# Product brief: micro servo for radio-controlled models

**Who needs it and why**
- Builders of small model aircraft and cars need a light servo that turns a control arm to the angle commanded by the receiver.
- Volume: 100,000 a year.

**Performance at 4.8 V**
- Stall torque 0.157 N·m: 1.6 kg on a 10 mm arm, pulling from any side.
- Unloaded speed 500° a second.
- 3.4 W at stall. Duty is short moves, with stall only for moments.
- Pulses every 20 ms: 1.5 ms is the centre, and 1 to 2 ms gives 45° each way.
- With a wider pulse range, at least 75° each way.
- Free play at the arm: 2° at most.

**Size and mass**
- At most 11 g with its lead, without loose fittings.
- At most 16 mm below the top of the mounting tray, 18 mm above it without the arm, and 40 mm along it.

**What it fits**
- Tray: 2 mm thick, with a cut-out of 23.5 × 12 mm. The servo goes in from above with its lead attached.
- Fixing: two wood screws at 28.8 mm centres, centred on the cut-out.
- Output: the common 25-tooth servo spline, 5.9 mm across.
- Linkage: 1 mm pushrod wire, at a choice of radii between 6 and 12 mm. Arms and fixings come in the bag.
- Receiver: three 0.64 mm square pins at 2.54 mm, for ground, supply and signal. The lead reaches at least 150 mm.

**Environment**
- Rain, splashes and dust.
- Constant vibration from engines and rough ground.

The designer's answer:

**What the brief comes down to**

The arm pulls with 0.157 / 0.010 = 15.7 N from any side. The cut-out allows a body of about 23 × 11.5 mm, which leaves 0.25 mm all round. Torque, speed and 3.4 W together leave little freedom in motor and ratio, so I start there.

## Design decisions

**1. Motor and ratio: a narrow window.** 3.4 W at 4.8 V is 0.7 A. A brushed motor of that current gives 1.25 mN·m at stall and 18,000 rpm free. I allow 8% loss in the bridge, 30% in the gears and 3 mN·m for a shaft seal.
- Torque needs a ratio of at least 160 / (1.25 × 0.92 × 0.7) = 199.
- Speed, with 7% lost to drag, allows at most 18,000 × 0.93 × 6 / 500 = 201.
- I choose 31/7 × 47/10 × 36/10 × 24/9 = 199.8.

**2. Motor upright, beside the sensor.** Laid along the case, the motor with its tags, front wall and pinion takes about 14.7 of the 21.4 mm inside. That leaves 6.7 mm beside it for a sensor 8 mm wide, and the drive must turn a corner. Upright, it needs only spur gears. Its can is 10 mm with flats 8 mm apart, which face the long walls. A round 10 mm can would not enter the 9.9 mm inside width.

**3. Four stages on two axes.** Three stages would need 5.85:1 each. At 5.8 mm centres that makes a pinion of 0.85 mm pitch radius. With nine teeth, about 0.1 mm of plastic would remain over a 1 mm pin. With four stages the thinnest compound gear keeps 0.33 mm. The gears alternate between a fixed pin and the output axis, 5.8 mm apart. The three large wheels lie between heights 14.1 and 17.9 mm, where the full width is free. Only the last pinion and the pin rise beside the turret, under a narrow lobe.

**4. Filled plastic gears.** The last mesh carries 157 / 4.14 = 38 N. Over 3.6 mm of face at module 0.345 that is 31 MPa, and tooth form and root notch raise it to an estimated 100 MPa. Unfilled acetal, at about 65 MPa, would fail. PBT-GF30 has 135 MPa at room temperature and hardly swells. That covers a single stall; heat and repeated stalls lower it, so the life of the teeth must be worked out from the grade's fatigue curves. Brass wheels of this size would add about 4 g and break the mass limit. Of the gears, only the motor pinion is brass: it has 0.27 mm of wall under a permanent press fit.

**5. Output: a ball bearing above, the sensor's shaft below.** The link pulls above the bearing, which therefore carries 15.7 × 15.1 / 8.7 = 27 N from the arm alone. A plain bushing of 6 mm with friction of 0.2 would take 27 × 0.2 × 3 = 16 mN·m, a tenth of the torque. The bearing is 6 × 9 × 2 mm, so that it passes over the 5.9 mm spline. Below, the potentiometer's hardened 1.2 mm shaft runs in a plain bushing of the deck and is keyed into the output gear. The sensor thus reads the arm directly, with no gear play between them. A push on the arm goes through the second gear into the deck. A pull lifts the output by 0.15 mm, less than the 0.2 mm float of the sensor's shaft, until the bearing meets its shoulder.

**6. Stops before the sensor's end.** The track covers 220°. A tab on the output gear meets two faces in the top cover at 90° each way, and the controller stops at 85°. At stall the tab presses with 34 N on 1.6 mm², about 21 MPa.

**7. A case in three parts.** The middle case carries a deck: motor and sensor enter from below, gears from above. A one-piece tub would need a loose gear plate, whose fit would add to the error of the centres. Here one mould half forms all three axis seats in the deck. PA6 suits the thin lugs and the screw threads. Its moisture moves the gear centres by about 0.02 mm, which the teeth must absorb. Four 1 × 15 mm screws clamp all three parts, with at least 2 mm of full thread in the top cover.

**8. Board under the sensor.** The motor reaches almost to the floor, so the board cannot lie under it. Under the potentiometer there is 2.2 mm for parts above the board, up to an insulating pad, and 2.4 mm below it. The bridge transistors take 2.3 A; a reversal draws 1.3 A. The sensor's legs are soldered straight into the board, and two short wires go to the motor. The three-core lead leaves at the output end. No wire crosses a moving joint.

**9. Water.** An O-ring of 0.5 mm cord sits in a 0.41 mm gap round the output, an 18% squeeze. A rubber seal grips the lead. The case seams are plain steps: sealing rings would need grooves that 0.7 mm walls cannot hold.

**10. Mount and arms.** The lugs have 5 mm holes for rubber grommets with brass eyelets, so that the screws tighten on metal and the case rides on rubber. The bag holds a six-arm and a four-arm horn, with holes at 6.8, 9.05 and, on the larger, 11.3 mm. The lower edge at the motor end is bevelled 0.4 × 0.7 mm, so that the case can swing into the cut-out, lead first.

## Making 100,000 a year

- **Case parts and horns:** injection moulded PA6, with 0.6° of draft on the case walls. The core pins of the axis seats are corrected after the first shots, because the 0.04 mm position band is closer than ordinary moulding holds.
- **Compound gears:** moulded PBT-GF30, wheel and pinion in one shot, then bored and reamed true to the teeth.
- **Output gear:** moulded in one piece. The spline tapers so that it draws straight out.
- **Motor pinion:** turned from brass rod, then hobbed.
- **Lead seal and grommets:** compression moulded NBR.
- **Label and pad:** die cut from PET film and foam.
- **Board:** FR4, two copper layers, reflowed.
- **Bought:** motor, potentiometer, bearing, gear pin, O-ring, screws, eyelets, lead, plug and twist tie.

## Assembly and service

1. Press the pinion onto the motor. Glue motor and potentiometer into the middle case from below.
2. Press in the gear pin. Stack the first, second and third gears.
3. Press the bearing onto the output gear and add the O-ring. Push the gear onto the sensor's shaft, with an anvil behind the shaft. Grease the train.
4. Lower the top cover, with the tab between its stops.
5. Stick on the pad. Thread the lead through its seal, then solder the board to lead, sensor and motor.
6. Hold the output midway, send 1.5 ms and store the centre.
7. Lay in the lead seal, close the case, drive four screws, test and label.

Four screws open the case. The output gear, pressed onto the sensor's shaft, must come off before the other gears, and pulling it can harm the sensor. The glued motor cannot be replaced.

## Check against the brief

| Target | Verdict |
|---|---|
| 0.157 N·m | 0.158 by calculation, almost no margin; to be tested. A shortfall needs a better motor, as the ratio has no room |
| 500°/s | 503 by calculation, just as tight; to be tested, with the same remedy |
| 3.4 W | Met: 4.8 × 0.7 = 3.4 |
| Pulse scale, 75° each way | Travel met: 85° commanded, 90° to the stops; the control program is to be tested on the board |
| Free play 2° | About 0.9°, or 1.6° with centres 0.07 mm apart; to be tested |
| 11 g | Estimated 9.6 g; to be weighed |
| 16 mm below, 18 above, 40 along | Met: at most 14; 15.4; 34.6 over the grommets |
| Cut-out and screws | Sizes met: 23 × 11.5 mm body, 28.8 mm centres; the tilted entry with the lead is to be tested |
| Spline, linkage, receiver | Met: 25 teeth, 5.9 mm; 1.2 mm holes; 2.54 mm plug, lead about 185 mm |
| Rain, splashes, dust | To be tested; the plain seams and screw seats are the weak places, and need sealant if water enters |
| Vibration | To be tested |

Other trade-offs:
- Twice the stall torque, as in a crash, would bring the last teeth to about 200 MPa, above their 135, so they would strip. This stays open: the linkage needs a servo saver, or the buyer must say whether gears may be lost in a crash.
- The sensor's thin shaft sees an estimated 520 MPa at stall if the bearing does not resist tilting. Hardened 420 steel yields above 1,000 MPa, but fatigue and the harder pull at the 6.8 mm hole are still to be worked out.
- Only about a third of the stall torque can last. At full drive, a jammed linkage would hold the motor at 3.4 W until it overheats, which could burn a hand or scorch the model. The control program must therefore cut the drive to that third once the arm has been blocked for 2 s, until it reaches the commanded angle. Movement alone does not end the cut, because a springy linkage can push the arm back as soon as the drive falls. In that time 3.4 × 2 = 6.8 J warm the 0.9 g rotor, at 0.4 J/g·K, by about 19 K on average, and its wire by more. A long hard pull thus loses force. The cut isn't in the model yet; it must be written, and tested on a stalled motor before release.
- The bearing is a special size.
- The rubber mount is soft across the case, because the grommets are only 5.8 mm wide. The lugs have 10.1 mm between their gussets, so wider grommets must be drawn and the tilt under 15.7 N worked out.
- Without power, only friction holds the arm.

design.py (build123d, millimetres) builds the pieces and their assembly, and ends with product, the parts list, where each made piece names the folder of its shop programs. Its other words: bodies: what moves as one, the first standing still; joins: how the copies of a body hold; joints: a tree, each at 0 in the pose drawn; stops: copies that meet at the end of a range; couples: gears, screws, belts and cables; cables: drawn only; order: each copy with the way it comes from, and how far; show: about six seconds of the product at work; stands: false if it is held, hung or bolted down; mounted: what a wall, door or bench holds; beside: lies by the product; in_place: wound, tied or threaded where it sits; yearly: how many are made in a year; spec: the ratings, loads, sizes and flows of such a product; drives: what moves each axis; tools: tool points with their payload; tolerances: datums, sizes and fits that matter, by piece. Part 1 of 2:

FILE: design.py
"""Micro analog RC servo, 9.6 g, with a four-stage plastic gear train and a ball-raced output, and its bag of accessories."""
from math import acos, atan, cos, degrees, pi, radians, sin, tan

from build123d import *


# Case. The three parts share one origin, the middle of the base; the label end lies toward -y.
LENGTH, WIDTH, CORNER_R = 23, 11.5, 1
LOW_SEAM, TOP_SEAM = 4, 14
DRAFT = 0.6
WALL = 0.7
PLAY = 0.05  # between moulded parts that locate each other
SEAT_PLAY = 0.15  # wherever a part could rub, or keep the case from closing
SLIP = 0.01  # a seat formed on a ground core pin is this much over its part, or under it where it grips
CRUSH, CRUSH_R, CRUSH_LEAD = 0.03, 0.25, 0.4  # ribs that crush in a press fit
OUTPUT_Y = 5.8
PIN_Y, MOTOR_Y = 0, -5.5
SCREW_X, SCREW_Y = 4.15, 10.15
SCREW_D, SCREW_L, SCREW_PILOT, SCREW_CLEAR = 1, 15, 0.8, 1.1
SCREWS = [(x, y) for y in (-SCREW_Y, SCREW_Y) for x in (-SCREW_X, SCREW_X)]
SPIGOT_D, SPIGOT_L = 1.7, 0.7  # the top cover's screw bosses reach into the middle case, for 2 d of full thread at least
LIP_H, LIP_T = 0.7, 0.6  # locating lips
SEAM_CHAMFER = 0.1

# Top cover
SPAN, LUG_T, LUG_R = 32, 1.8, 2
LUG_HOLE, LUG_PITCH = 5, 28.8
LUG_TOP = TOP_SEAM + LUG_T
DECK_Z, ARCH_Z = 19.2, 20
ARCH_FROM, ARCH_TO, ARCH_END = -0.4, -1.9, -5.7
GUSSET_T, GUSSET_TIP, GUSSET_Y, GUSSET_Z, GUTTER = 0.7, 14.3, -7.7, 17.7, 0.35
REAR_GUSSET_Z = 18.4
RAMP_ANGLE, RAMP_Y, RAMP_END = 24, -5.5, -11.2
RAMP_W, RAMP_END_W, RAMP_DRAFT = 11.2, 9, 7
EDGE_R = 0.25
TURRET_FOOT_D, TURRET_D, TURRET_STEP_Z, TURRET_Z = 11.2, 10.3, 21.6, 24.5
DISC_D, DISC_Z, SHAFT_HOLE = 9.2, 25, 6.2
LOBE_W, LOBE_END, LOBE_Z, LOBE_CREST_Y, LOBE_NOSE_Z = 5.2, -5.3, 22.7, -2.9, 21.6
CAP_W, CAP_END, CAP_Z = 3.5, -1.9, 24
COVER_WALL = 0.75
WHEEL_ROOM_D, GEAR_ROOM_D, PINION_ROOM_D = 10.06, 9.14, 4.3
STOP_T = 1
BOSS_R = 1.15
GLAND_D, GLAND_H = 6.8, 0.55  # for the shaft's O-ring

# Middle case
DECK_UNDER = TOP_SEAM - WALL
POT_Z = DECK_UNDER - 0.6  # the deck is thicker under the output
SIDE_WALL = 0.8  # at the lower seam less its draft
POST_R, RIB_T = 1.3, 0.6
MOTOR_RIB_PITCH, POT_RIB_PITCH = 2.8, 2.4  # the potentiometer's ribs end over the board, clear of the bridge's transistors
DIVIDER_Y, INSIDE_R = 0.1, 0.25
BUSHING_D = 3  # the output's lower bearing, and the seat for its inward thrust
NOTCH_W, NOTCH_TOP = 4.3, 4.6  # for the lead seal, across the lower seam

# Bottom cover
STEP_Y, STEP_RUN, STEP_Z = -0.1, 0.55, 1.4
FRONT_SEAT_Z, REAR_SEAT_Z, SEAT_INSET = 1.2, 2.9, 1.1
SCREW_SEATS = [(x, y, FRONT_SEAT_Z if y < 0 else REAR_SEAT_Z) for x, y in SCREWS]
BEVEL_W, BEVEL_H = 0.6, 1.1
NOSE_W, NOSE_H = 0.4, 0.7  # lets the label end swing into a cut-out of 23.5 x 12, lead first
FLUTES, FLUTE_PITCH, FLUTE_W, FLUTE_Y, FLUTE_TOP = 7, 1.07, 0.55, 4.25, 3.45
TRAY_W, TRAY_L, REAR_FLOOR_Z = 8.6, 21.4, 2.3

# Gear train, 200:1. Each toothing: module, teeth, profile shift, tip radius, root radius
# Mesh                             1     2      3      4
# Backlash at true centres         0.05  0.025  0.015  0.012   with the play of the bores, 0.9 degrees at the horn
# Contact ratio at true centres    1.23  1.43   1.32   1.28
# and 0.07 apart                   1.18  1.13   1.08   1.13    0.03 of play, and 0.04 as the root sum square of centres, run-out and swelling
PRESSURE_ANGLE = 25
PINION_1, WHEEL_1 = (0.3, 7, 0.3, 1.42, 0.765), (0.3, 31, -1.1, 4.68, 4.02)
PINION_2, WHEEL_2 = (0.211, 10, 0, 1.285, 0.84), (0.211, 47, -1.06, 4.92, 4.47)
PINION_3, WHEEL_3 = (0.257, 10, 0.1, 1.585, 1.06), (0.257, 36, -0.58, 4.695, 4.17)
PINION_4, WHEEL_4 = (0.345, 9, 0.36, 2, 1.25), (0.345, 24, -0.075, 4.5, 3.75)
ROOT_ROUND = 0.4  # height of the rounded root, in modules: one arc that runs smoothly into both flanks
FACE_1, FACE_2, FACE_3, FACE_4 = 0.75, 0.75, 1.9, 3.6
WHEEL_GAP, END_PLAY = 0.2, 0.15  # each gear stands on the pinion or boss under it; the end play lies above the two stacks
GEAR_1_Z = 14.1
GEAR_2_Z = GEAR_1_Z + FACE_1 + WHEEL_GAP
GEAR_3_Z = GEAR_2_Z + FACE_2 + WHEEL_GAP
OUTPUT_Z = GEAR_3_Z + FACE_3 + WHEEL_GAP
PIN_D, PIN_L, PIN_Z = 1, 10, DECK_UNDER  # ISO 8734
POT_SHAFT_D = 1.2  # hardened: 520 MPa of bending at stall, with the horn pulled the worst way and no help from the bearing
RUNNING_PLAY = 0.02
PIN_BORE, SHAFT_BORE, BORE_CHAMFER = PIN_D + RUNNING_PLAY, POT_SHAFT_D + RUNNING_PLAY, 0.12
PINION_L, PINION_Z, PINION_CHAMFER = 1.6, 14.05, 0.15
PINION_BORE, PINION_MOUTH = 0.985, 1.2

# Output gear: 25-tooth servo spline
SPLINE_TEETH, SPLINE_D, SPLINE_ROOT_D, SPLINE_L, SPLINE_TOP = 25, 5.9, 5.4, 3, 28.2
HORN_PILOT, HORN_PILOT_MOUTH = 2.1, 2.9
HORN_PILOT_L = 5.7
JOURNAL_D, JOURNAL_LEAD = 5.98, 0.25
TAB_W, TAB_R, TAB_H = 2.4, 4.9, 2.9  # stop tab, which runs clear of its track in the turret
TAB_DROP, TAB_INNER_R = 1.9, 3.4  # it also hangs below the wheel, for a longer face on each stop
CORING_R, CORING_D, CORING_L = 2.45, 1.3, 2.1
TRAVEL, COMMAND = 90, 85  # each way: to the stops, and as far as the controller goes

# Bought parts inside
BEARING_BORE, BEARING_D, BEARING_W, BEARING_Z = 6, 9, 2, 21.9
RACE_T = 0.45
SHAFT_CORD = 0.5
MOTOR_D, MOTOR_FLATS, MOTOR_L = 10, 8, 11.5
MOTOR_BOSS_D, MOTOR_BOSS_H, MOTOR_SHAFT, MOTOR_TAG_X = 4, 0.6, 1, 2.9
MOTOR_END_Z = DECK_UNDER - MOTOR_L
POT_D, POT_FLATS, POT_H, POT_BUSH_D, POT_BUSH_H = 8.6, 8, 4, 2.6, 0.6
POT_KEY, POT_KEY_L, POT_REACH = 0.95, 1.4, 3.6  # over the shaft's flat, the flat's length, and the shaft's length in the output gear
KEY_CRUSH = 0.045  # of the two ribs that press the flat home: more than the moulding scatters
POT_TIP_ROOM = 0.3  # the shaft goes in as far as the shoulder of its flat, and floats in the potentiometer
POT_TRAVEL, POT_FLOAT = 220, 0.2  # degrees of track, and the shaft's end float each way
WIPER_Z, WIPER_T = 0.9, 1.3  # above the potentiometer's back
PAD_D, PAD_T = 7, 1

# Control board
BOARD_W, BOARD_FRONT, BOARD_REAR, BOARD_T = 9.6, 0.1, 9.7, 0.8
BOARD_Z = LOW_SEAM + LIP_H
BOARD_HOLE = 0.7
FRONT_ROW_Y, LEAD_ROW_Y = 1.25, 8.3
LEG_PITCH, LEAD_PITCH, MOTOR_PAD_X = 1.8, 1.4, 3.6
POT_PADS = [(k * LEG_PITCH, FRONT_ROW_Y) for k in (-1, 0, 1)]
MOTOR_PADS = [(k * MOTOR_PAD_X, FRONT_ROW_Y) for k in (-1, 1)]
LEAD_PADS = [(k * LEAD_PITCH, LEAD_ROW_Y) for k in (-1, 0, 1)]

# Lead, its seal and its plug
CORE_D = 1.2
MOTOR_WIRE_D = 0.6
LEAD_Z = (REAR_FLOOR_Z + NOTCH_TOP) / 2  # the point of the rear mounting screw ends 0.75 above the lead
SEAL_FLANGE, SEAL_FLANGE_W, SEAL_LAP, SEAL_SQUEEZE = 0.8, 4.8, 0.7, 0.12
SEAL_HOLE, SEAL_SLIT = 1.05, 0.4  # grips each core by an eighth
PLUG_W, PLUG_T, PLUG_L, PLUG_PITCH = 7.9, 2.6, 14, 2.54  # universal servo plug
PLUG_AT = (15, 20.5)
TIE_AT, TIE_HEADING, TIE_L, TIE_T = (9.2, 31), 108, 3.4, 0.25
BUNDLE_Z = 1.5 * CORE_D + TIE_T
LOOP_LEAN, LOOP_LEAN_HEADING = 32, -44

# Label
LABEL_W, LABEL_END_W, LABEL_L, LABEL_T, LABEL_R, LABEL_MARGIN = 10.2, 8.3, 5.3, 0.1, 0.5, 0.55

# Accessories
HUB_D, HUB_H, ARM_T, HORN_WEB = 8.4, 4.8, 1.6, 0.8
SOCKET_L, HORN_HOLE, HEAD_RECESS = 2.9, 2.7, 5.2
SOCKET_GRIP = 0.01  # a side: the socket tapers like the 25-tooth spline and is pushed home by thumb
LINK_HOLE, LINK_PITCH, LINK_FIRST = 1.2, 2.25, 6.8
SIX_ARM_R, SIX_ARM_ROOT, SIX_ARM_TIP = 13, 6.6, 3.6
FOUR_ARM_R, FOUR_ARM_ROOT, FOUR_ARM_TIP = 11, 5.6, 3.4
GROMMET_W, GROMMET_FLANGE = 5.8, 1.2
GROMMET_GRIP = 0.1  # its waist is this much wider than the lug's hole, and shorter than the lug is thick
EYELET_D, EYELET_BORE, EYELET_RIM, EYELET_L = 2.6, 2.1, 4, 4
MOUNT_SCREW, HORN_SCREW = (2, 12, 4.6), (2.6, 6, 4.8)  # thread, length, washer head

BASE = (Align.CENTER, Align.CENTER, Align.MIN)
SLOPE = tan(radians(DRAFT))
LOW_INSET = (TOP_SEAM - LOW_SEAM) * SLOPE
RAMP_PLANE = Plane((0, RAMP_Y, ARCH_Z), x_dir=(1, 0, 0), z_dir=(0, -sin(radians(RAMP_ANGLE)), cos(radians(RAMP_ANGLE))))


def level(z):
    return Plane.XY.offset(z)


def outline(inset, radius=None):
    """The case in plan, drawn in by inset."""
    with BuildSketch() as plan:
        RectangleRounded(WIDTH - 2 * inset, LENGTH - 2 * inset, radius or CORNER_R - inset)
    return plan.sketch


def corner(radius, x, y):
    """A corner filling that reaches radius inward from the case screw at x, y."""
    size = 5
    with BuildSketch() as plan:
        with Locations((x + (size / 2 - radius) * x / abs(x), y + (size / 2 - radius) * y / abs(y))):
            RectangleRounded(size, size, radius)
    return plan.sketch


def corners(radius, screws=SCREWS):
    return Sketch([corner(radius, *screw).face() for screw in screws])


def profile(points):
    """A polygon of (u, v) or (u, v, corner radius)."""
    with BuildSketch() as face:
        with BuildLine():
            Polyline([p[:2] for p in points], close=True)
        make_face()
        for p in points:
            if len(p) > 2:
                fillet(face.vertices().sort_by_distance((*p[:2], 0))[0], p[2])
    return face.sketch


def mirrored(half):
    return [*half, *((-p[0], *p[1:]) for p in reversed(half))]


def tip_radius(toothing):
    return toothing[3]


def toothed(toothing, first_tooth):
    """Involute spur teeth with rounded roots; first_tooth is the direction of one tooth's middle."""
    module, teeth, shift, tip, root = toothing
    pressure = radians(PRESSURE_ANGLE)
    base = module * teeth / 2 * cos(pressure)
    start = max(base, root + ROOT_ROUND * module)
    flank = [(0, 0.1, 0.3), (0.3, 0.62, 1)] if teeth < 30 else [(0, 0.45, 1)]

    def point(radius, tooth, side=0):
        """On the middle of a tooth, or on one of its flanks."""
        roll = acos(min(1, base / radius))
        half = (pi / 2 + 2 * shift * tan(pressure)) / teeth + tan(pressure) - pressure - tan(roll) + roll
        angle = radians(first_tooth + 360 * tooth / teeth) + side * half
        return radius * cos(angle), radius * sin(angle)

    with BuildSketch() as face:
        with BuildLine():
            for k in range(teeth):
                for side in (-1, 1):
                    for arc in flank:
                        ThreePointArc([point(start + f * (tip - start), k, side) for f in arc])
                ThreePointArc([point(tip, k, side) for side in (-1, 0, 1)])
                ThreePointArc(point(start, k, 1), point(root, k + 0.5), point(start, k + 1, -1))
        make_face()
    return face.sketch


def crush_ribs(count, middle_r, foot_z, height, lead_up):
    """Round ribs about the z axis for a press fit; each runs out in a cone, upward or downward."""
    with BuildPart() as ribs:
        with Locations(Plane((0, 0, foot_z), z_dir=(0, 0, 1 if lead_up else -1))):
            with PolarLocations(middle_r, count, 180 / count):
                Cylinder(CRUSH_R, height - CRUSH_LEAD, align=BASE)
                with Locations((0, 0, height - CRUSH_LEAD)):
                    Cone(CRUSH_R, CRUSH_R / 2, CRUSH_LEAD, align=BASE)
    return ribs.part


def gap_toward(toothing, direction):
    return toothed(toothing, direction + 180 / toothing[1])


def spline(play=0):
    pitch = 360 / SPLINE_TEETH
    tooth = [(-0.4, SPLINE_ROOT_D), (-0.12, SPLINE_D), (0.12, SPLINE_D), (0.4, SPLINE_ROOT_D)]
    return profile([((d / 2 + play) * sin(radians((k + f) * pitch)), (d / 2 + play) * cos(radians((k + f) * pitch)))
                    for k in range(SPLINE_TEETH, 0, -1) for f, d in reversed(tooth)])


def lobe(width, end, flare, flare_y, foot_z, side):
    """One step of the lobe over the gear pin: it flares into the turret, and side is its outline from the side."""
    with BuildPart() as step:
        with BuildSketch(level(foot_z)):
            with BuildLine():
                straight = Line((width / 2, end - 1), (width / 2, end + 0.2 * (flare_y - end)))
                sweep_in = TangentArc(straight @ 1, (flare / 2, flare_y), tangent=(0, 1))
                Line(sweep_in @ 1, (0, flare_y))
                Line(straight @ 0, (0, end - 1))
                mirror(about=Plane.YZ)
            make_face()
        extrude(amount=DISC_Z - foot_z, taper=2)
        extrude(Plane.YZ * profile(side), amount=WIDTH, both=True, mode=Mode.INTERSECT)
        crown = step.faces().filter_by(lambda f: f.normal_at().Z > 0.1 and abs(f.normal_at().X) < 0.01)
        fillet([e for e in crown.edges() if abs(e.center().X) > 1], EDGE_R)
    return step.part


def label_ramp(inset=0):
    """The tapering ramp that carries the label, or the room under it."""
    with BuildPart() as ramp:
        front = RAMP_END - 0.25 + inset
        plan = profile(mirrored([(RAMP_END_W / 2 - inset, front, 0.5), (RAMP_W / 2 - inset, RAMP_Y + 0.1 + inset)]))
        extrude(level(LUG_TOP) * plan, amount=ARCH_Z - LUG_TOP + 1, dir=(0, 0, 1), taper=RAMP_DRAFT / 2)
        split(bisect_by=RAMP_PLANE.offset(-inset), keep=Keep.BOTTOM)
        split(bisect_by=level(ARCH_Z - inset), keep=Keep.BOTTOM)
    return ramp.part


def make_top_cover():
    end, roof, seat_top = LENGTH / 2, DECK_Z - COVER_WALL, BEARING_Z + BEARING_W + END_PLAY
    gusset = (GUSSET_Z - LUG_TOP) / (GUSSET_TIP + GUSSET_Y)
    with BuildPart() as cover:
        # Deck, lugs and gussets in one outline
        with BuildSketch(level(TOP_SEAM)):
            RectangleRounded(WIDTH, SPAN, LUG_R)
        extrude(amount=ARCH_Z - TOP_SEAM + 1, taper=DRAFT)
        side = profile([(-SPAN, TOP_SEAM), (SPAN, TOP_SEAM), (SPAN, LUG_TOP), (GUSSET_TIP + 0.4, LUG_TOP, 1), (end, REAR_GUSSET_Z, 1), (end - 0.6, DECK_Z, 1),
                        (ARCH_FROM, DECK_Z, 2), (ARCH_TO, ARCH_Z, 2), (ARCH_END, ARCH_Z, 0.8), (GUSSET_Y, GUSSET_Z, 1), (-GUSSET_TIP, LUG_TOP, 1), (-SPAN, LUG_TOP)])
        extrude(Plane.YZ * side, amount=WIDTH, both=True, mode=Mode.INTERSECT)
        walls = cover.faces().filter_by(lambda f: 0 < f.normal_at().Z < 0.1)
        tops = cover.faces().filter_by(lambda f: f.normal_at().Z > 0.1)
        fillet([e for e in tops.edges() if e in walls.edges()], EDGE_R)
        # Wells between the gussets, and a gutter on each side of the ramp
        gutter_z = LUG_TOP + gusset * (GUSSET_TIP - end) - GUTTER
        front = profile([(-SPAN, LUG_TOP), (-end + 0.1, LUG_TOP), (-end + 0.15, gutter_z), (GUSSET_Y + 0.3, GUSSET_Z - GUTTER), (GUSSET_Y + 0.6, ARCH_Z), (-SPAN, ARCH_Z)])
        rear = profile([(end - 0.03, LUG_TOP), (SPAN, LUG_TOP), (SPAN, ARCH_Z), (end - 0.08, ARCH_Z)])
        for well in (front, rear):
            extrude(Plane.YZ * well, amount=WIDTH / 2 - GUSSET_T, both=True, mode=Mode.SUBTRACT)
        add(label_ramp())
        with BuildSketch(level(TOP_SEAM)):
            with Locations((0, -LUG_PITCH / 2), (0, LUG_PITCH / 2)):
                Circle(LUG_HOLE / 2)
        extrude(amount=LUG_T + 0.5, taper=-1, mode=Mode.SUBTRACT)
        # Turret with its rim and raised disc, and the two steps of the lobe
        turret = profile([(0, roof), (TURRET_FOOT_D / 2, roof), (TURRET_FOOT_D / 2 - 0.05, TURRET_STEP_Z, 0.3), (TURRET_D / 2 + 0.03, TURRET_STEP_Z + 0.35),
                          (TURRET_D / 2, TURRET_Z, 0.2), (DISC_D / 2 + 0.05, TURRET_Z), (DISC_D / 2, DISC_Z, 0.2), (0, DISC_Z)])
        output_axis = Axis((0, OUTPUT_Y, 0), (0, 0, 1))
        revolve(Plane.XZ.offset(-OUTPUT_Y) * turret, output_axis)
        add(lobe(LOBE_W, LOBE_END, 9.4, 3, roof, [(LOBE_END - 0.2, roof), (4, roof), (4, TURRET_STEP_Z + 0.3), (LOBE_CREST_Y, LOBE_Z, 3), (LOBE_END + 0.3, LOBE_NOSE_Z, 0.6)]))
        add(lobe(CAP_W, CAP_END, 5.4, 2, TURRET_STEP_Z, [(CAP_END - 0.1, TURRET_STEP_Z), (3, TURRET_STEP_Z), (3, CAP_Z - 0.3), (CAP_END + 0.3, CAP_Z + 0.1, 0.6)]))

        # Gear room with a screw boss in each corner
        ceiling = profile([(-end, TOP_SEAM), (end, TOP_SEAM), (end, roof), (ARCH_FROM - 0.2, roof), (ARCH_TO - 0.2, ARCH_Z - COVER_WALL), (ARCH_END + 0.5, ARCH_Z - COVER_WALL),
                           (GUSSET_Y + 1.3, GUSSET_Z - 1), (-end, LUG_TOP + 0.1)])
        with BuildPart(mode=Mode.SUBTRACT):
            extrude(level(TOP_SEAM) * outline(COVER_WALL), amount=ARCH_Z - TOP_SEAM, taper=DRAFT)
            extrude(level(ARCH_Z) * corners(BOSS_R + 0.05), amount=ARCH_Z - TOP_SEAM, dir=(0, 0, -1), taper=DRAFT, mode=Mode.SUBTRACT)
            with Locations((0, OUTPUT_Y, TOP_SEAM)):
                Cone(WHEEL_ROOM_D / 2 + 0.03, WHEEL_ROOM_D / 2 - 0.02, roof - TOP_SEAM, align=BASE)
            extrude(Plane.YZ * ceiling, amount=WIDTH, both=True, mode=Mode.INTERSECT)
        with BuildPart(mode=Mode.SUBTRACT):
            add(label_ramp(COVER_WALL + 0.1))
            extrude(level(TOP_SEAM) * corners(BOSS_R + 0.15), amount=ARCH_Z, mode=Mode.SUBTRACT)
        # Two ribs that carry the stops down beside the third gear
        stop_y = OUTPUT_Y - TAB_W / 2
        with BuildSketch(level(OUTPUT_Z - TAB_DROP)):
            with Locations((0, stop_y - STOP_T / 2)):
                Rectangle(WIDTH - COVER_WALL, STOP_T)
            with Locations((0, OUTPUT_Y)):
                Circle(GEAR_ROOM_D / 2 - 0.1, mode=Mode.SUBTRACT)
        extrude(amount=roof + 0.1 - OUTPUT_Z + TAB_DROP)
        # Turret bore, bearing seat with its lead-in, and O-ring gland
        seat_r = (BEARING_D + SLIP) / 2
        bore = profile([(0, GEAR_3_Z), (GEAR_ROOM_D / 2 + 0.02, GEAR_3_Z), (GEAR_ROOM_D / 2 - 0.01, BEARING_Z), (seat_r, BEARING_Z + 0.3),
                        (seat_r, seat_top), (BEARING_D / 2 - RACE_T, seat_top), (BEARING_D / 2 - RACE_T, seat_top + 0.08), (GLAND_D / 2 + 0.08, seat_top + 0.08),
                        (GLAND_D / 2, seat_top + 0.16), (GLAND_D / 2, seat_top + GLAND_H), (SHAFT_HOLE / 2, seat_top + GLAND_H), (SHAFT_HOLE / 2, DISC_Z), (0, DISC_Z)])
        revolve(Plane.XZ.offset(-OUTPUT_Y) * bore, output_axis, mode=Mode.SUBTRACT)
        # The tab's track, whose two ends are the stops
        with BuildSketch(level(roof - 0.5)):
            with Locations((0, OUTPUT_Y)):
                Circle(WHEEL_ROOM_D / 2 - 0.025)
            split(bisect_by=Plane.XZ.offset(-stop_y), keep=Keep.BOTTOM)
        extrude(amount=OUTPUT_Z + TAB_H + SEAT_PLAY + END_PLAY - roof + 0.5, mode=Mode.SUBTRACT)
        # Room for the last pinion, coring of the lobe, and the pin's socket
        pinion_top = OUTPUT_Z + FACE_4 + END_PLAY
        with BuildSketch(level(roof - 0.5)):
            with Locations((0, (PIN_Y + OUTPUT_Y) / 2)):
                SlotCenterToCenter(OUTPUT_Y - PIN_Y, PINION_ROOM_D + 0.05, rotation=90)
        extrude(amount=pinion_top - roof + 0.5, taper=DRAFT, mode=Mode.SUBTRACT)
        with BuildSketch(level(roof - 0.5)):
            with Locations((0, (LOBE_END + 0.85) / 2)):
                RectangleRounded(LOBE_W - 2 * COVER_WALL, -LOBE_END - 0.85, 0.4)
        extrude(amount=LOBE_NOSE_Z - roof, taper=1, mode=Mode.SUBTRACT)
        with Locations(Plane((0, PIN_Y, pinion_top), z_dir=(0, 0, -1))):
            CounterSinkHole((PIN_D - SLIP) / 2, PIN_D / 2 + BORE_CHAMFER, depth=PIN_Z + PIN_L + SEAT_PLAY - pinion_top, counter_sink_angle=60)
        # Spigots and pilot holes for the case screws
        foot_z = TOP_SEAM - SPIGOT_L
        spigot = profile([(0, foot_z), (SPIGOT_D / 2 - 0.15, foot_z), (SPIGOT_D / 2, foot_z + 0.2), (SPIGOT_D / 2, TOP_SEAM), (0, TOP_SEAM)])
        for x, y, seat_z in SCREW_SEATS:
            tip_z = seat_z + SCREW_L
            pilot = profile([(0, foot_z), (SCREW_PILOT / 2, foot_z), (SCREW_PILOT / 2, tip_z), (SCREW_PILOT / 5, tip_z + 0.5), (0, tip_z + 0.5)])
            upright, screw_axis = Plane((x, y, 0), x_dir=(1, 0, 0), z_dir=(0, -1, 0)), Axis((x, y, 0), (0, 0, 1))
            revolve(upright * spigot, screw_axis)
            revolve(upright * pilot, screw_axis, mode=Mode.SUBTRACT)
    return cover.part


def lead_notch():  # for the lead seal: most of it lies in the bottom cover, its top in the middle case
    return Plane.XZ.offset(-LENGTH / 2) * profile(mirrored([(NOTCH_W / 2, REAR_FLOOR_Z, 0.3), (NOTCH_W / 2, NOTCH_TOP, 0.3)]))


def make_middle_case():
    inner_w, board_top = WIDTH - 2 * SIDE_WALL, BOARD_Z + BOARD_T
    with BuildPart() as case:
        extrude(level(TOP_SEAM) * outline(0), amount=TOP_SEAM - LOW_SEAM, dir=(0, 0, -1), taper=DRAFT)
        chamfer(case.faces().filter_by(Plane.XY).edges(), SEAM_CHAMFER)
        # Room for motor, potentiometer and board, between four screw posts
        depth = DECK_UNDER - LOW_SEAM
        with BuildPart(mode=Mode.SUBTRACT) as room:
            extrude(level(LOW_SEAM) * outline(SIDE_WALL, 2 * INSIDE_R), amount=depth, taper=DRAFT)
            fillet(room.edges().group_by(Axis.Z)[-1], INSIDE_R)
            extrude(level(DECK_UNDER) * corners(POST_R), amount=depth, dir=(0, 0, -1), taper=DRAFT, mode=Mode.SUBTRACT)
            with BuildPart():
                with Locations((0, MOTOR_Y, LOW_SEAM)):
                    Cone(MOTOR_D / 2 + PLAY + depth * SLOPE, MOTOR_D / 2 + PLAY, depth, align=BASE)
                Box(MOTOR_FLATS + 0.5, LENGTH, 2 * TOP_SEAM, mode=Mode.INTERSECT)
            with Locations((0, DIVIDER_Y, POT_Z)):
                Box(WIDTH, LENGTH / 2, WALL, align=(Align.CENTER, Align.MIN, Align.MIN), mode=Mode.SUBTRACT)
        # Ribs that key the flats of motor and potentiometer; the rear ones and the divider also hold the board down
        for centre_y, flats, pitch, foot_z in ((MOTOR_Y, MOTOR_FLATS, MOTOR_RIB_PITCH, board_top + 1), (OUTPUT_Y, POT_FLATS, POT_RIB_PITCH, board_top + SEAT_PLAY)):
            with BuildSketch(level(DECK_UNDER)):
                with Locations((0, centre_y)):
                    with GridLocations(flats + 2 * PLAY + 1.2, pitch, 2, 2):
                        Rectangle(1.2, RIB_T + 0.15)
            extrude(amount=DECK_UNDER - foot_z, dir=(0, 0, -1), taper=DRAFT)
        with BuildSketch(level(DECK_UNDER)):
            with Locations((0, DIVIDER_Y)):
                Rectangle(inner_w + 0.4, WALL + 0.1)
        extrude(amount=DECK_UNDER - board_top - SEAT_PLAY, dir=(0, 0, -1), taper=DRAFT)
        # Lip that locates the top cover
        with BuildSketch(level(TOP_SEAM)):
            add(outline(COVER_WALL + PLAY))
            add(outline(COVER_WALL + PLAY + LIP_T, 0.2), mode=Mode.SUBTRACT)
            with GridLocations(2 * (SCREW_X + BOSS_R), 2 * (SCREW_Y + BOSS_R), 2, 2):
                Rectangle(4 * BOSS_R + 0.3, 4 * BOSS_R + 0.3, mode=Mode.SUBTRACT)
            with Locations((0, PIN_Y)):
                Rectangle(WIDTH, tip_radius(WHEEL_1), mode=Mode.SUBTRACT)
        extrude(amount=LIP_H)
        tops = case.faces().group_by(Axis.Z)[-1]
        chamfer([e for e in tops.edges().filter_by(GeomType.LINE) if e.length > 2 and (abs(e.center().X) > WIDTH / 2 - 1 or abs(e.center().Y) > LENGTH / 2 - 1)], 0.2)
        # Gear deck: seats for the gear pin, the potentiometer's bush and the motor's boss
        with Locations((0, PIN_Y, TOP_SEAM)):
            Cylinder(PIN_D / 2 + WALL, GEAR_1_Z - TOP_SEAM, align=BASE)
        with BuildSketch(level(TOP_SEAM)):
            with Locations((0, OUTPUT_Y)):
                Circle(BUSHING_D / 2)
            with Locations((0, PIN_Y)):
                Circle(tip_radius(WHEEL_1) + 0.1, mode=Mode.SUBTRACT)
        extrude(amount=GEAR_2_Z - TOP_SEAM)
        with Locations(Plane((0, OUTPUT_Y, POT_Z + POT_BUSH_H + SEAT_PLAY), z_dir=(0, 0, -1))):
            CounterSinkHole(SHAFT_BORE / 2, SHAFT_BORE / 2 + BORE_CHAMFER, depth=GEAR_2_Z - POT_Z, counter_sink_angle=90)
        with Locations((0, PIN_Y, GEAR_1_Z)):
            CounterSinkHole((PIN_D - 2 * SLIP) / 2, PIN_D / 2 + 0.07, depth=GEAR_1_Z - PIN_Z, counter_sink_angle=60)
        for y, z, d, deep in ((OUTPUT_Y, POT_Z, POT_BUSH_D + PLAY, POT_BUSH_H + SEAT_PLAY), (MOTOR_Y, DECK_UNDER, MOTOR_BOSS_D + SLIP, WALL)):
            with Locations((0, y, z)):
                Cylinder(d / 2, deep, align=BASE, mode=Mode.SUBTRACT)
                Cone(d / 2 + 0.15, d / 2, 0.2, align=BASE, mode=Mode.SUBTRACT)
        # Screw holes, counterbored for the top cover's spigots
        with Locations([(x, y, LOW_SEAM) for x, y in SCREWS]):
            Cone(SCREW_CLEAR / 2, SCREW_CLEAR / 2 + 0.09, TOP_SEAM - LOW_SEAM, align=BASE, mode=Mode.SUBTRACT)
        with Locations([(x, y, TOP_SEAM) for x, y in SCREWS]):
            Hole(SPIGOT_D / 2 + PLAY, depth=SPIGOT_L + 0.1)
        extrude(lead_notch(), amount=SIDE_WALL + 0.3, dir=(0, -1, 0), mode=Mode.SUBTRACT)
    return case.part


def make_bottom_cover():
    half, end = WIDTH / 2 - LOW_INSET, LENGTH / 2
    with BuildPart() as cover:
        extrude(level(LOW_SEAM) * outline(LOW_INSET), amount=LOW_SEAM, dir=(0, 0, -1), taper=DRAFT)
        # Deep under the motor, shallow under the board, both with bevelled edges
        with BuildPart(mode=Mode.INTERSECT):
            deep = profile(mirrored([(half - BEVEL_W, 0), (half + BEVEL_W, 2 * BEVEL_H), (half + BEVEL_W, LOW_SEAM)]))
            extrude(Plane.XZ * deep, amount=end, both=True)
            extrude(Plane.YZ * profile([(STEP_Y, 0), (end, 0), (end, LOW_SEAM), (STEP_Y + STEP_RUN * LOW_SEAM / STEP_Z, LOW_SEAM)]), amount=WIDTH, both=True, mode=Mode.SUBTRACT)
            shallow = profile(mirrored([(half - BEVEL_W + 0.1, STEP_Z), (half + BEVEL_W, STEP_Z + 2 * BEVEL_H - 0.3), (half + BEVEL_W, LOW_SEAM)]))
            extrude(Plane.XZ * shallow, amount=end, both=True)
        nose = profile([(-end, 0), (LOW_INSET + NOSE_W - end, 0), (-end, NOSE_H * (1 + LOW_INSET / NOSE_W))])
        extrude(Plane.YZ * nose, amount=WIDTH, both=True, mode=Mode.SUBTRACT)
        # Flutes that leave a row of ribs along each side
        flute = [(half - 0.95, STEP_Z), (half + 0.1, STEP_Z), (half + 0.1, FLUTE_TOP + 0.15), (half - 0.5, FLUTE_TOP - 0.75)]
        for k in range(FLUTES):
            for side in (-1, 1):
                plane = Plane.XZ.offset(-FLUTE_Y - (k - (FLUTES - 1) / 2) * FLUTE_PITCH)
                extrude(plane * profile([(side * x, z) for x, z in flute]), amount=FLUTE_W / 2, both=True, mode=Mode.SUBTRACT)
        # Seats for the screw heads
        for screws, seat_z in ((SCREWS[:2], FRONT_SEAT_Z), (SCREWS[2:], REAR_SEAT_Z)):
            extrude(level(seat_z) * corners(SEAT_INSET, screws), amount=seat_z, dir=(0, 0, -1), mode=Mode.SUBTRACT)
        # Tray, with two shoulders behind the motor
        with BuildPart(mode=Mode.SUBTRACT) as tray:
            with BuildSketch(level(LOW_SEAM)):
                RectangleRounded(TRAY_W, TRAY_L, 0.5)
            extrude(amount=LOW_SEAM - WALL, dir=(0, 0, -1), taper=DRAFT)
            fillet(tray.edges().group_by(Axis.Z)[0], INSIDE_R)
            extrude(corners(SEAT_INSET + 0.6, SCREWS[2:]), amount=LOW_SEAM, mode=Mode.SUBTRACT)
            extrude(corners(SEAT_INSET + 0.05, SCREWS[:2]), amount=LOW_SEAM, mode=Mode.SUBTRACT)
            floor = profile([(STEP_Y - 0.5, WALL), (end, WALL), (end, REAR_FLOOR_Z), (STEP_Y + 0.1, REAR_FLOOR_Z, INSIDE_R)])
            extrude(Plane.YZ * floor, amount=WIDTH, both=True, mode=Mode.SUBTRACT)
            extrude(corners(SEAT_INSET + 0.6, SCREWS[:2]), amount=MOTOR_END_Z - SEAT_PLAY, mode=Mode.SUBTRACT)
        # Lips that locate the middle case and carry the board
        lip_x = WIDTH / 2 - SIDE_WALL - PLAY
        with BuildSketch(level(LOW_SEAM)):
            with GridLocations(lip_x + TRAY_W / 2, 1, 2, 1):
                Rectangle(lip_x - TRAY_W / 2, 2 * (SCREW_Y - POST_R))
        extrude(amount=LIP_H)
        chamfer([e for e in cover.faces().group_by(Axis.Z)[-1].edges() if abs(e.center().X) > lip_x - 0.01], 0.15)
        extrude(lead_notch(), amount=SIDE_WALL + 0.3, dir=(0, -1, 0), mode=Mode.SUBTRACT)
        with Locations([(x, y, 0) for x, y in SCREWS]):
            Cylinder(SCREW_CLEAR / 2, LOW_SEAM, align=BASE, mode=Mode.SUBTRACT)
    return cover.part


def compound_gear(wheel, face, wheel_mesh, pinion, height, pinion_mesh, bore, bored=True):
    """A wheel with the next pinion on top; the two directions point at their mates."""
    with BuildPart() as gear:
        extrude(gap_toward(wheel, wheel_mesh), amount=face)
        extrude(toothed(pinion, pinion_mesh), amount=height)
        if bored:
            Cylinder(bore / 2, height, align=BASE, mode=Mode.SUBTRACT)
        Cone(bore / 2 + BORE_CHAMFER, bore / 2, BORE_CHAMFER, align=BASE, mode=Mode.SUBTRACT)
    return gear.part


def make_first_gear(bored=True):
    return compound_gear(WHEEL_1, FACE_1, -90, PINION_2, GEAR_3_Z - GEAR_1_Z, 90, PIN_BORE, bored)


def make_second_gear(bored=True):
    return compound_gear(WHEEL_2, FACE_2, -90, PINION_3, OUTPUT_Z - GEAR_2_Z, -90, SHAFT_BORE, bored)


def make_third_gear(bored=True):
    return compound_gear(WHEEL_3, FACE_3, 90, PINION_4, OUTPUT_Z + FACE_4 - GEAR_3_Z, 90, PIN_BORE, bored)


def make_output_gear():
    top, shoulder = SPLINE_TOP - OUTPUT_Z, BEARING_Z - OUTPUT_Z
    with BuildPart() as gear:
        # Wheel with its stop tab
        extrude(gap_toward(WHEEL_4, -90), amount=FACE_4)
        with BuildSketch():
            Rectangle(TAB_W, TAB_R, align=(Align.CENTER, Align.MIN))
            Circle(TAB_R, mode=Mode.INTERSECT)
        extrude(amount=TAB_H)
        with BuildSketch():
            Rectangle(TAB_W, TAB_R, align=(Align.CENTER, Align.MIN))
            Circle(TAB_R, mode=Mode.INTERSECT)
            Circle(TAB_INNER_R, mode=Mode.SUBTRACT)
        extrude(amount=-TAB_DROP)
        # Shoulder, and the journal: ribbed in the bearing and smooth in the O-ring
        journal = profile([(0, FACE_4), (BEARING_BORE / 2 + RACE_T - 0.05, FACE_4), (BEARING_BORE / 2 + RACE_T - 0.05, shoulder), (JOURNAL_D / 2, shoulder),
                           (JOURNAL_D / 2, top - SPLINE_L - JOURNAL_LEAD), (SPLINE_D / 2 - 0.1, top - SPLINE_L), (0, top - SPLINE_L)])
        revolve(Plane.XZ * journal, Axis.Z)
        add(crush_ribs(6, BEARING_BORE / 2 + CRUSH - CRUSH_R, shoulder, BEARING_W - SEAT_PLAY, lead_up=True))
        # Spline: its teeth run out in the journal's lead-in, so that they draw straight out of the mould
        loft([level(top - SPLINE_L - JOURNAL_LEAD) * spline(JOURNAL_LEAD * SLOPE), level(top) * spline(-SPLINE_L * SLOPE)], ruled=True)
        lead_in = profile([(SPLINE_ROOT_D / 2 - 0.05, top), (SPLINE_D / 2 + 0.05, top - 0.35), (SPLINE_D / 2 + 0.05, top)])
        revolve(Plane.XZ * lead_in, Axis.Z, mode=Mode.SUBTRACT)
        pilot = profile([(0, top - HORN_PILOT_L), (HORN_PILOT / 2 - HORN_PILOT_L * SLOPE, top - HORN_PILOT_L), (HORN_PILOT / 2, top - 0.55), (HORN_PILOT_MOUTH / 2, top), (0, top)])
        revolve(Plane.XZ * pilot, Axis.Z, mode=Mode.SUBTRACT)
        # Coring of the wheel
        with PolarLocations(CORING_R, 4, 45):
            Cone(CORING_D / 2, CORING_D / 2 - 0.05, CORING_L, align=BASE, mode=Mode.SUBTRACT)
        # Pocket for the potentiometer's shaft: round at its mouth, keyed above, where two ribs press the flat home
        pocket_r = POT_SHAFT_D / 2 - SLIP
        Cylinder(pocket_r, POT_REACH - POT_KEY_L, align=BASE, mode=Mode.SUBTRACT)
        with BuildSketch():
            Circle(pocket_r)
            split(bisect_by=Plane.XZ.offset(POT_SHAFT_D / 2 - POT_KEY), keep=Keep.TOP)
            with PolarLocations(POT_SHAFT_D / 2 - KEY_CRUSH + CRUSH_R, 2, 210, 120, endpoint=True):
                Circle(CRUSH_R, mode=Mode.SUBTRACT)
        extrude(amount=POT_REACH + POT_TIP_ROOM, mode=Mode.SUBTRACT)
        Cone(POT_SHAFT_D / 2 + BORE_CHAMFER, pocket_r, 2 * BORE_CHAMFER, align=BASE, mode=Mode.SUBTRACT)
    return gear.part


def make_motor_pinion():  # one tooth points along x
    with BuildPart() as pinion:
        extrude(toothed(PINION_1, 0), amount=PINION_L)
        tip = tip_radius(PINION_1)
        lead_in = profile([(tip - 2 * PINION_CHAMFER, PINION_L + PINION_CHAMFER), (tip + PINION_CHAMFER, PINION_L - 2 * PINION_CHAMFER), (tip + PINION_CHAMFER, PINION_L + PINION_CHAMFER)])
        revolve(Plane.XZ * lead_in, Axis.Z, mode=Mode.SUBTRACT)
        with Locations(Plane.XY.rotated((180, 0, 0))):
            CounterSinkHole(PINION_BORE / 2, PINION_MOUTH / 2, depth=PINION_L, counter_sink_angle=90)
    return pinion.part


def flatted(d, flats):
    with BuildSketch() as face:
        Circle(d / 2)
        Rectangle(flats, d + 1, mode=Mode.INTERSECT)
    return face.sketch


def make_motor():  # flat-sided can with its magnets and brush cap, hanging from its front face
    with BuildPart() as can:
        extrude(flatted(MOTOR_D, MOTOR_FLATS), amount=-MOTOR_L)
        fillet(can.faces().sort_by(Axis.Z)[-1].edges(), 0.4)
        Cylinder(MOTOR_BOSS_D / 2, MOTOR_BOSS_H, align=BASE)
        with Locations((0, 0, -MOTOR_L - 0.5)):
            Cylinder(1.5, 0.5, align=BASE)
        with Locations([(side * MOTOR_TAG_X, 0, -MOTOR_L - 0.85) for side in (-1, 1)]):
            Box(1, 0.25, 0.85, align=BASE)
        with Locations((0, 0, -MOTOR_L + 1)):
            Cylinder(3.3, MOTOR_L - 1.6, align=BASE, mode=Mode.SUBTRACT)
        with Locations((0, 0, -MOTOR_L)):
            Cylinder(MOTOR_SHAFT / 2 + 0.02, MOTOR_L + WALL, align=BASE, mode=Mode.SUBTRACT)
    return can.part


def make_motor_rotor():  # shaft, three-pole armature and commutator
    with BuildPart() as rotor:
        with BuildSketch(level(-7.6)):
            Circle(3.1)
            with PolarLocations(2.6, 3):
                Rectangle(2, 0.8, mode=Mode.SUBTRACT)
        extrude(amount=6)
        with Locations((0, 0, -MOTOR_L + 1.05)):
            Cylinder(0.9, MOTOR_L - 1.7, align=BASE)
        with Locations((0, 0, -MOTOR_L + 0.1)):
            Cylinder(MOTOR_SHAFT / 2, MOTOR_L - 0.1 + PINION_Z + PINION_L - DECK_UNDER, align=BASE)
        chamfer(rotor.edges().group_by(Axis.Z)[-1], 0.1)
    return rotor.part


def make_potentiometer():  # hangs from its front face, located by its bush
    leg_y = FRONT_ROW_Y - OUTPUT_Y
    with BuildPart() as pot:
        with BuildSketch():
            add(flatted(POT_D, POT_FLATS))
            with Locations((0, leg_y - 0.5)):
                Rectangle(2 * LEG_PITCH + 1.6, 3, align=(Align.CENTER, Align.MIN))
        extrude(amount=-POT_H)
        Cylinder(POT_BUSH_D / 2, POT_BUSH_H, align=BASE)
        chamfer(pot.edges().group_by(Axis.Z)[-1], 0.15)
        with Locations([(x, leg_y, BOARD_Z - 0.5 - POT_Z) for x, _ in POT_PADS]):
            Box(0.55, 0.3, POT_Z - BOARD_Z, align=BASE)
        with Locations((0, 0, WIPER_Z - POT_FLOAT - POT_H)):
            Cylinder(3.3, WIPER_T + 2 * POT_FLOAT, align=BASE, mode=Mode.SUBTRACT)
        with Locations((0, 0, -POT_H)):  # the bore is open at the back, where an anvil reaches the shaft's end
            Cylinder(SHAFT_BORE / 2, POT_H + POT_BUSH_H, align=BASE, mode=Mode.SUBTRACT)
    return pot.part


def make_potentiometer_shaft():  # with its wiper disc
    tip_z = OUTPUT_Z + POT_REACH - POT_Z
    with BuildPart() as shaft:
        with Locations((0, 0, WIPER_Z - POT_H)):
            Cylinder(3, WIPER_T, align=BASE)
        with Locations((0, 0, 2 * POT_FLOAT - POT_H)):
            Cylinder(POT_SHAFT_D / 2, tip_z + POT_H - 2 * POT_FLOAT, align=BASE)
        chamfer(shaft.edges().group_by(Axis.Z)[-1], 0.1)
        with Locations((0, POT_KEY, tip_z - POT_KEY_L)):
            Box(POT_SHAFT_D, POT_SHAFT_D, POT_REACH, align=BASE, mode=Mode.SUBTRACT)
    return shaft.part


def make_insulating_pad():
    with BuildPart() as pad:
        Cylinder(PAD_D / 2, PAD_T, align=BASE)
    return pad.part


def board_outline():
    with BuildSketch() as plan:
        with Locations((0, (BOARD_FRONT + BOARD_REAR) / 2)):
            RectangleRounded(BOARD_W, BOARD_REAR - BOARD_FRONT, 0.5)
        add(corners(POST_R + 0.1, SCREWS[2:]), mode=Mode.SUBTRACT)
    return plan.sketch


def make_control_board():
    with BuildPart() as board:
        with BuildSketch():
            add(board_outline())
            with Locations(POT_PADS + MOTOR_PADS + LEAD_PADS):
                Circle(BOARD_HOLE / 2, mode=Mode.SUBTRACT)
        extrude(amount=BOARD_T)
    return board.part


def make_lead_seal():  # stands on z = 0; its waist lies toward +y and ends flush with the case, its flange lies inside
    waist, high = (LENGTH - TRAY_L) / 2 - LOW_INSET, NOTCH_TOP - REAR_FLOOR_Z
    with BuildPart() as seal:
        for y, thick, width, height in ((0, waist, NOTCH_W + 2 * SEAL_SQUEEZE, high + 2 * SEAL_SQUEEZE), (-SEAL_FLANGE, SEAL_FLANGE, SEAL_FLANGE_W, high + SEAL_SQUEEZE + SEAL_LAP)):
            extrude(Plane.XZ.offset(-y) * profile(mirrored([(width / 2, 0), (width / 2, height, 0.4)])), amount=thick, dir=(0, 1, 0))
        extrude(lead_slot(), amount=2, both=True, mode=Mode.SUBTRACT)
    return seal.part


def lead_slot():
    with BuildSketch(Plane.XZ) as slot:
        with Locations((0, LEAD_Z - REAR_FLOOR_Z + SEAL_SQUEEZE)):
            Rectangle(2 * CORE_D, SEAL_SLIT)
            with GridLocations(CORE_D, 1, 3, 1):
                Circle(SEAL_HOLE / 2)
    return slot.sketch


def make_label():  # its wide edge lies on the x axis
    with BuildPart() as label:
        extrude(profile(label_corners()), amount=LABEL_T, dir=(0, 0, 1))
    return label.part


def label_corners():
    return mirrored([(LABEL_END_W / 2, -LABEL_L, LABEL_R), (LABEL_W / 2, 0, LABEL_R)])


def horn(arms, reach, root, tip, holes):
    """A star horn, lying on its outer face with the 25-tooth socket up."""
    with BuildPart() as star:
        arm = profile([(0, -root / 2), (reach, -tip / 2 + 0.2, tip / 2 - 0.2), (reach, tip / 2 - 0.2, tip / 2 - 0.2), (0, root / 2)])
        with BuildSketch() as plan:
            with PolarLocations(0, arms):
                add(arm)
            Circle(HUB_D / 2 + 0.25)
            fillet([v for v in plan.vertices() if Vector(v).length < HUB_D / 2 + 2], 0.6)
        extrude(amount=ARM_T)
        fillet(star.faces().sort_by(Axis.Z)[-1].edges(), 0.3)
        with Locations((0, 0, ARM_T)):
            Cone(HUB_D / 2, HUB_D / 2 - 0.1, HUB_H - ARM_T, align=BASE)
        fillet(star.edges().group_by(Axis.Z)[-1], 0.3)
        floor = -SPLINE_L * SLOPE - SOCKET_GRIP
        loft([level(HUB_H - SOCKET_L) * spline(floor), level(HUB_H) * spline(floor + SOCKET_L * SLOPE)], ruled=True, mode=Mode.SUBTRACT)
        with Locations((0, 0, HUB_H - 0.35)):
            Cone(SPLINE_ROOT_D / 2 - 0.05, SPLINE_D / 2 + 0.1, 0.35, align=BASE, mode=Mode.SUBTRACT)
        Cylinder(HORN_HOLE / 2, HUB_H, align=BASE, mode=Mode.SUBTRACT)
        Cylinder(HEAD_RECESS / 2, HUB_H - SOCKET_L - HORN_WEB, align=BASE, mode=Mode.SUBTRACT)
        for k in range(holes):
            with PolarLocations(LINK_FIRST + k * LINK_PITCH, arms):
                Cylinder(LINK_HOLE / 2, ARM_T, align=BASE, mode=Mode.SUBTRACT)
    return star.part


def make_six_arm_horn():
    return horn(6, SIX_ARM_R, SIX_ARM_ROOT, SIX_ARM_TIP, 3)


def make_four_arm_horn():
    return horn(4, FOUR_ARM_R, FOUR_ARM_ROOT, FOUR_ARM_TIP, 2)


def make_grommet():  # its waist snaps into a lug's hole
    high = 2 * GROMMET_FLANGE + LUG_T - GROMMET_GRIP
    with BuildPart() as grommet:
        with BuildSketch(level(0), level(high - GROMMET_FLANGE)):
            RectangleRounded(GROMMET_W, GROMMET_W, 0.5)
        extrude(amount=GROMMET_FLANGE)
        Cylinder((LUG_HOLE + GROMMET_GRIP) / 2, high, align=BASE)
        Cylinder(EYELET_D / 2 - 0.05, high, align=BASE, mode=Mode.SUBTRACT)
    return grommet.part


def make_eyelet():
    wall = (EYELET_D - EYELET_BORE) / 2
    with BuildPart() as eyelet:
        section = profile([(EYELET_BORE / 2, 0, 0.4), (EYELET_RIM / 2, 0), (EYELET_RIM / 2, wall), (EYELET_D / 2, wall, 0.15), (EYELET_D / 2, EYELET_L), (EYELET_BORE / 2, EYELET_L)])
        revolve(Plane.XZ * section, Axis.Z)
    return eyelet.part


def tapping_screw(d, length, head_d, washer=0):
    """A cross-recessed screw for plastics and wood; the shank points down from the face that bears."""
    dome_d, high = (0.75 * head_d if washer else head_d), 0.83 * d
    rim = [(head_d / 2, 0), (head_d / 2, washer), (dome_d / 2, washer)] if washer else [(head_d / 2, 0)]
    with BuildPart() as screw:
        section = profile([(0, -length), (0.1 * d, -length), (d / 2, 0.8 * d - length), (d / 2, 0), *rim, (dome_d / 2, high, 0.4 * d), (0, high)])
        revolve(Plane.XZ * section, Axis.Z)
        for turn in (0, 90):
            recess = profile(mirrored([(0.15 * d, 0.25 * d), (0.5 * d, high)]))
            extrude(Plane.XZ.rotated((0, 0, turn)) * recess, amount=0.11 * d, both=True, mode=Mode.SUBTRACT)
    return screw.part


def make_case_screw():
    return tapping_screw(SCREW_D, SCREW_L, 1.9)


def make_mounting_screw():
    return tapping_screw(*MOUNT_SCREW, washer=0.4)


def make_horn_screw():
    return tapping_screw(*HORN_SCREW, washer=0.4)


def make_gear_pin():
    with BuildPart() as pin:
        Cylinder(PIN_D / 2, PIN_L, align=BASE)
        chamfer(pin.edges().filter_by(GeomType.CIRCLE), 0.1)
    return pin.part


def make_bearing_inner_ring():
    with BuildPart() as ring:
        Cylinder(BEARING_BORE / 2 + RACE_T, BEARING_W, align=BASE)
        Cylinder(BEARING_BORE / 2, BEARING_W, align=BASE, mode=Mode.SUBTRACT)
    return ring.part


def make_bearing_outer_ring():  # with its balls and shields
    inner, race, outer = BEARING_BORE / 2 + RACE_T + 0.03, BEARING_D / 2 - RACE_T, BEARING_D / 2
    with BuildPart() as ring:
        section = profile([(inner, 0.15), (race, 0.15), (race, 0), (outer, 0, 0.1), (outer, BEARING_W, 0.1), (race, BEARING_W), (race, BEARING_W - 0.15), (inner, BEARING_W - 0.15)])
        revolve(Plane.XZ * section, Axis.Z)
    return ring.part


def make_shaft_o_ring():
    with BuildPart() as ring:
        Torus((BEARING_BORE + SHAFT_CORD) / 2, SHAFT_CORD / 2)
    return ring.part

def make_plug_housing():  # the lead enters at y = 0, the mouth faces -y
    with BuildPart() as plug:
        section = profile(mirrored([(PLUG_W / 2, 0), (PLUG_W / 2, PLUG_T - 0.6), (PLUG_W / 2 - 0.6, PLUG_T)]))
        extrude(Plane.XZ * section, amount=PLUG_L, dir=(0, -1, 0))
        with Locations((0, 0, PLUG_T / 2)):
            with GridLocations(PLUG_PITCH, 1, 3, 1):
                Box(1.7, PLUG_L - 0.8, 1.7, align=(Align.CENTER, Align.MAX, Align.CENTER), mode=Mode.SUBTRACT)
                Box(1, PLUG_L, 1, align=(Align.CENTER, Align.MAX, Align.CENTER), mode=Mode.SUBTRACT)
                with Locations((0, -PLUG_L + 5, PLUG_T / 2)):
                    Box(1.4, 3, 1.2, mode=Mode.SUBTRACT)
    return plug.part


def make_plug_contact():  # crimp socket for a 0.64 square pin
    with BuildPart() as contact:
        Box(1.66, 6, 1.66, align=(Align.CENTER, Align.MIN, Align.CENTER))
        with BuildSketch(Plane.XZ.offset(-6)):
            Circle(0.8)
        extrude(amount=-4.5)
        with BuildSketch(Plane.XZ):
            Rectangle(1.2, 1.2)
        extrude(amount=-5.5, mode=Mode.SUBTRACT)
        with BuildSketch(Plane.XZ.offset(-7)):
            Circle(CORE_D / 2)
        extrude(amount=-3.5, mode=Mode.SUBTRACT)
    return contact.part


def make_twist_tie():
    wide, high = 4 * CORE_D + 0.3, 3 * CORE_D
    with BuildPart() as tie:
        with BuildSketch(Plane.YZ):
            RectangleRounded(wide + 2 * TIE_T, high + 2 * TIE_T, 0.6 + TIE_T)
            RectangleRounded(wide, high, 0.6, mode=Mode.SUBTRACT)
        extrude(amount=TIE_L / 2, both=True)
        with BuildSketch(Plane.XZ, mode=Mode.PRIVATE) as ends:
            SlotOverall(1.8, 0.8)
        add(Solid.extrude_linear_with_rotation(ends.sketch.face(), (0, 0, 0), (0, 4, 0), 180).moved(Location((-0.4, -1.6, high / 2 + TIE_T + 0.35), (0, 0, 12))))
    return tie.part


def lying(x, y, heading, screw):
    d, length, head_d = screw
    tilt = degrees(atan((head_d - d) / 2 / (length - 0.8 * d)))
    return Location((x, y, head_d / 2 * cos(radians(tilt))), (0, 0, heading)) * Rot(0, 90 - tilt, 0)


if __name__ == "__main__":
    case_screw, contact = make_case_screw(), make_plug_contact()
    grommet, eyelet, mounting_screw = make_grommet(), make_eyelet(), make_mounting_screw()
    assembly = Compound(children=[
        Location((0, 0, 0)) * make_middle_case(),  # Middle case-1
        Location((0, 0, 0)) * make_top_cover(),  # Top cover-1
        Location((0, 0, 0)) * make_bottom_cover(),  # Bottom cover-1
        *[Location(seat, (180, 0, 0)) * case_screw for seat in SCREW_SEATS],  # Case screw
        Location((0, MOTOR_Y, DECK_UNDER)) * make_motor(),  # Motor-1
        Location((0, MOTOR_Y, DECK_UNDER)) * make_motor_rotor(),  # Motor rotor-1
        Location((0, MOTOR_Y, PINION_Z), (0, 0, 90)) * make_motor_pinion(),  # Motor pinion-1
        Location((0, PIN_Y, PIN_Z)) * make_gear_pin(),  # Gear pin-1
        Location((0, PIN_Y, GEAR_1_Z)) * make_first_gear(),  # First gear-1
        Location((0, OUTPUT_Y, GEAR_2_Z)) * make_second_gear(),  # Second gear-1
        Location((0, PIN_Y, GEAR_3_Z)) * make_third_gear(),  # Third gear-1
        Location((0, OUTPUT_Y, OUTPUT_Z)) * make_output_gear(),  # Output gear-1
        Location((0, OUTPUT_Y, BEARING_Z)) * make_bearing_inner_ring(),  # Bearing inner ring-1
        Location((0, OUTPUT_Y, BEARING_Z)) * make_bearing_outer_ring(),  # Bearing outer ring-1
        Location((0, OUTPUT_Y, BEARING_Z + BEARING_W + END_PLAY + GLAND_H - SHAFT_CORD / 2)) * make_shaft_o_ring(),  # Shaft O-ring-1
        Location((0, OUTPUT_Y, POT_Z)) * make_potentiometer(),  # Potentiometer-1
        Location((0, OUTPUT_Y, POT_Z)) * make_potentiometer_shaft(),  # Potentiometer shaft-1
        Location((0, OUTPUT_Y, POT_Z - POT_H - PAD_T)) * make_insulating_pad(),  # Insulating pad-1
        Location((0, 0, BOARD_Z)) * make_control_board(),  # Control board-1
        Location((0, TRAY_L / 2, REAR_FLOOR_Z - SEAL_SQUEEZE)) * make_lead_seal(),  # Lead seal-1
        RAMP_PLANE.location * Location((0, -LABEL_MARGIN, 0)) * make_label(),  # Label-1
        Location((*PLUG_AT, 0)) * make_plug_housing(),  # Plug housing-1
        *[Location((PLUG_AT[0] + k * PLUG_PITCH, PLUG_AT[1] - PLUG_L + 0.8, PLUG_T / 2)) * contact for k in (-1, 0, 1)],  # Plug contact
        Location((*TIE_AT, BUNDLE_Z), (0, 0, TIE_HEADING)) * make_twist_tie(),  # Twist tie-1
        Location((-27, 33, 0), (0, 0, -44)) * make_six_arm_horn(),  # Six-arm horn-1
        Location((-27, 9, 0), (0, 0, 0)) * make_four_arm_horn(),  # Four-arm horn-1
        *[Location((-20 + 4.5 * k, -3 - 4.3 * k, 0), (0, 0, -44)) * grommet for k in (0, 1)],  # Grommet
        *[Location((-16 - 3.2 * k, -15.5 - 3.2 * k, 0)) * eyelet for k in (0, 1)],  # Eyelet
        *[lying(-25 - 4 * k, -7 - 3 * k, 100 - 8 * k, MOUNT_SCREW) * mounting_screw for k in (0, 1)],  # Mounting screw
        lying(-11.5, -12.5, 105, HORN_SCREW) * make_horn_screw(),  # Horn screw-1
    ])


def through_tie(strand, way):
    """Where one of the four strands enters and leaves the tie, going away from the servo (1) or toward it (-1)."""
    tie, across = Location((*TIE_AT, BUNDLE_Z), (0, 0, TIE_HEADING)), (1.5 - strand) * (CORE_D + 0.05)
    return [(*(tie * Pos(end * way * TIE_L / 2, across)).position, TIE_HEADING + 90 * (1 - way), 90) for end in (-1, 1)]


def lying_on_edge(*places):
    return [(x, y, BUNDLE_Z, heading, 90 - LOOP_LEAN * cos(radians(heading - LOOP_LEAN_HEADING))) for x, y, heading in places]


# The lead's middle line: x, y, z, heading, and its roll from flat (0) to on edge (90). It is folded in two loops.
LEAD_WAY = [
    (0, 10.3, LEAD_Z, 90, 0), (0, 12.6, LEAD_Z, 90, 0), (0.3, 15.2, LEAD_Z - 0.3, 76, 0), (2.8, 19.3, 2.7, 52, 40), (7.3, 24.8, 2.4, 62, 85), *through_tie(0, 1),
    *lying_on_edge((4.8, 34.1, 158), (2.9, 34.9, 155), (0.5, 38.6, 88), (4.6, 43.1, 2), (8.2, 39.4, -92), (7.8, 34.6, -92)), *through_tie(1, -1),
    (9.4, 24.5, 3.2, -100, 90), (7.4, 16.5, 4.6, -100, 90), (7.2, 14.4, 4.6, -90, 90), (11, 10.6, 4.6, 0, 90), (14.8, 14.4, 4.6, 90, 90),
    (14.2, 16.6, 4.6, 122, 90), (11.2, 24, 3.4, 98, 90), *through_tie(2, 1),
    *lying_on_edge((9.05, 34.6, 88), (9.5, 41, 90), (9.3, 48.5, 88), (10.9, 54.7, 62), (13.9, 59.1, 46),
                   (16.8, 60.3, 0), (20.2, 56.5, -98), (17.8, 50.5, -116), (10.8, 36, -115)),
    *through_tie(3, -1), (13.5, 26.2, 1.7, -64, 45),
]


def core(k, colour):
    """One core of the lead from its pad to its contact: k is -1 for ground, 0 for supply, 1 for signal."""
    points = [["case", [*LEAD_PADS[k + 1], BOARD_Z - CORE_D / 2], [0, 1, -0.65]]]
    for x, y, z, heading, roll in LEAD_WAY:
        ahead, side, up = Vector(cos(radians(heading)), sin(radians(heading))), k * CORE_D * cos(radians(roll)), k * CORE_D * sin(radians(roll))
        points.append(["case", [x + side * ahead.Y, y - side * ahead.X, z + up], list(ahead)])
    points += [["case", [PLUG_AT[0] - k * PLUG_PITCH, PLUG_AT[1] - depth, PLUG_T / 2], [0, -1, 0]] for depth in (0, 5)]
    return {"d": CORE_D, "finish": colour, "through": points}


def motor_wire(k, colour):
    x, y = MOTOR_PADS[k]
    side, tag_z = 2 * k - 1, MOTOR_END_Z - 0.5
    return {"d": MOTOR_WIRE_D, "finish": colour, "through": [
        ["case", [side * MOTOR_TAG_X, MOTOR_Y + 0.15, tag_z], [0, 1, 0]], ["case", [side * (MOTOR_TAG_X + 0.3), MOTOR_Y + 3.2, tag_z], [side * 0.15, 1, 0]],
        ["case", [x - side * 0.15, STEP_Y - 0.6, tag_z + 0.8], [side * 0.1, 1, 1]], ["case", [x, y - 0.6, BOARD_Z - 1.4], [0, 1, 1]], ["case", [x, y, BOARD_Z], [0, 0, 1]]]}


CASE, GEARS, RUBBER = "#303332 plastic", "#262827 plastic", "black rubber"
CASE_GRADE = "PA6"  # drawn at its usual moisture: in dry or damp air the gears' centres move 0.02 either way
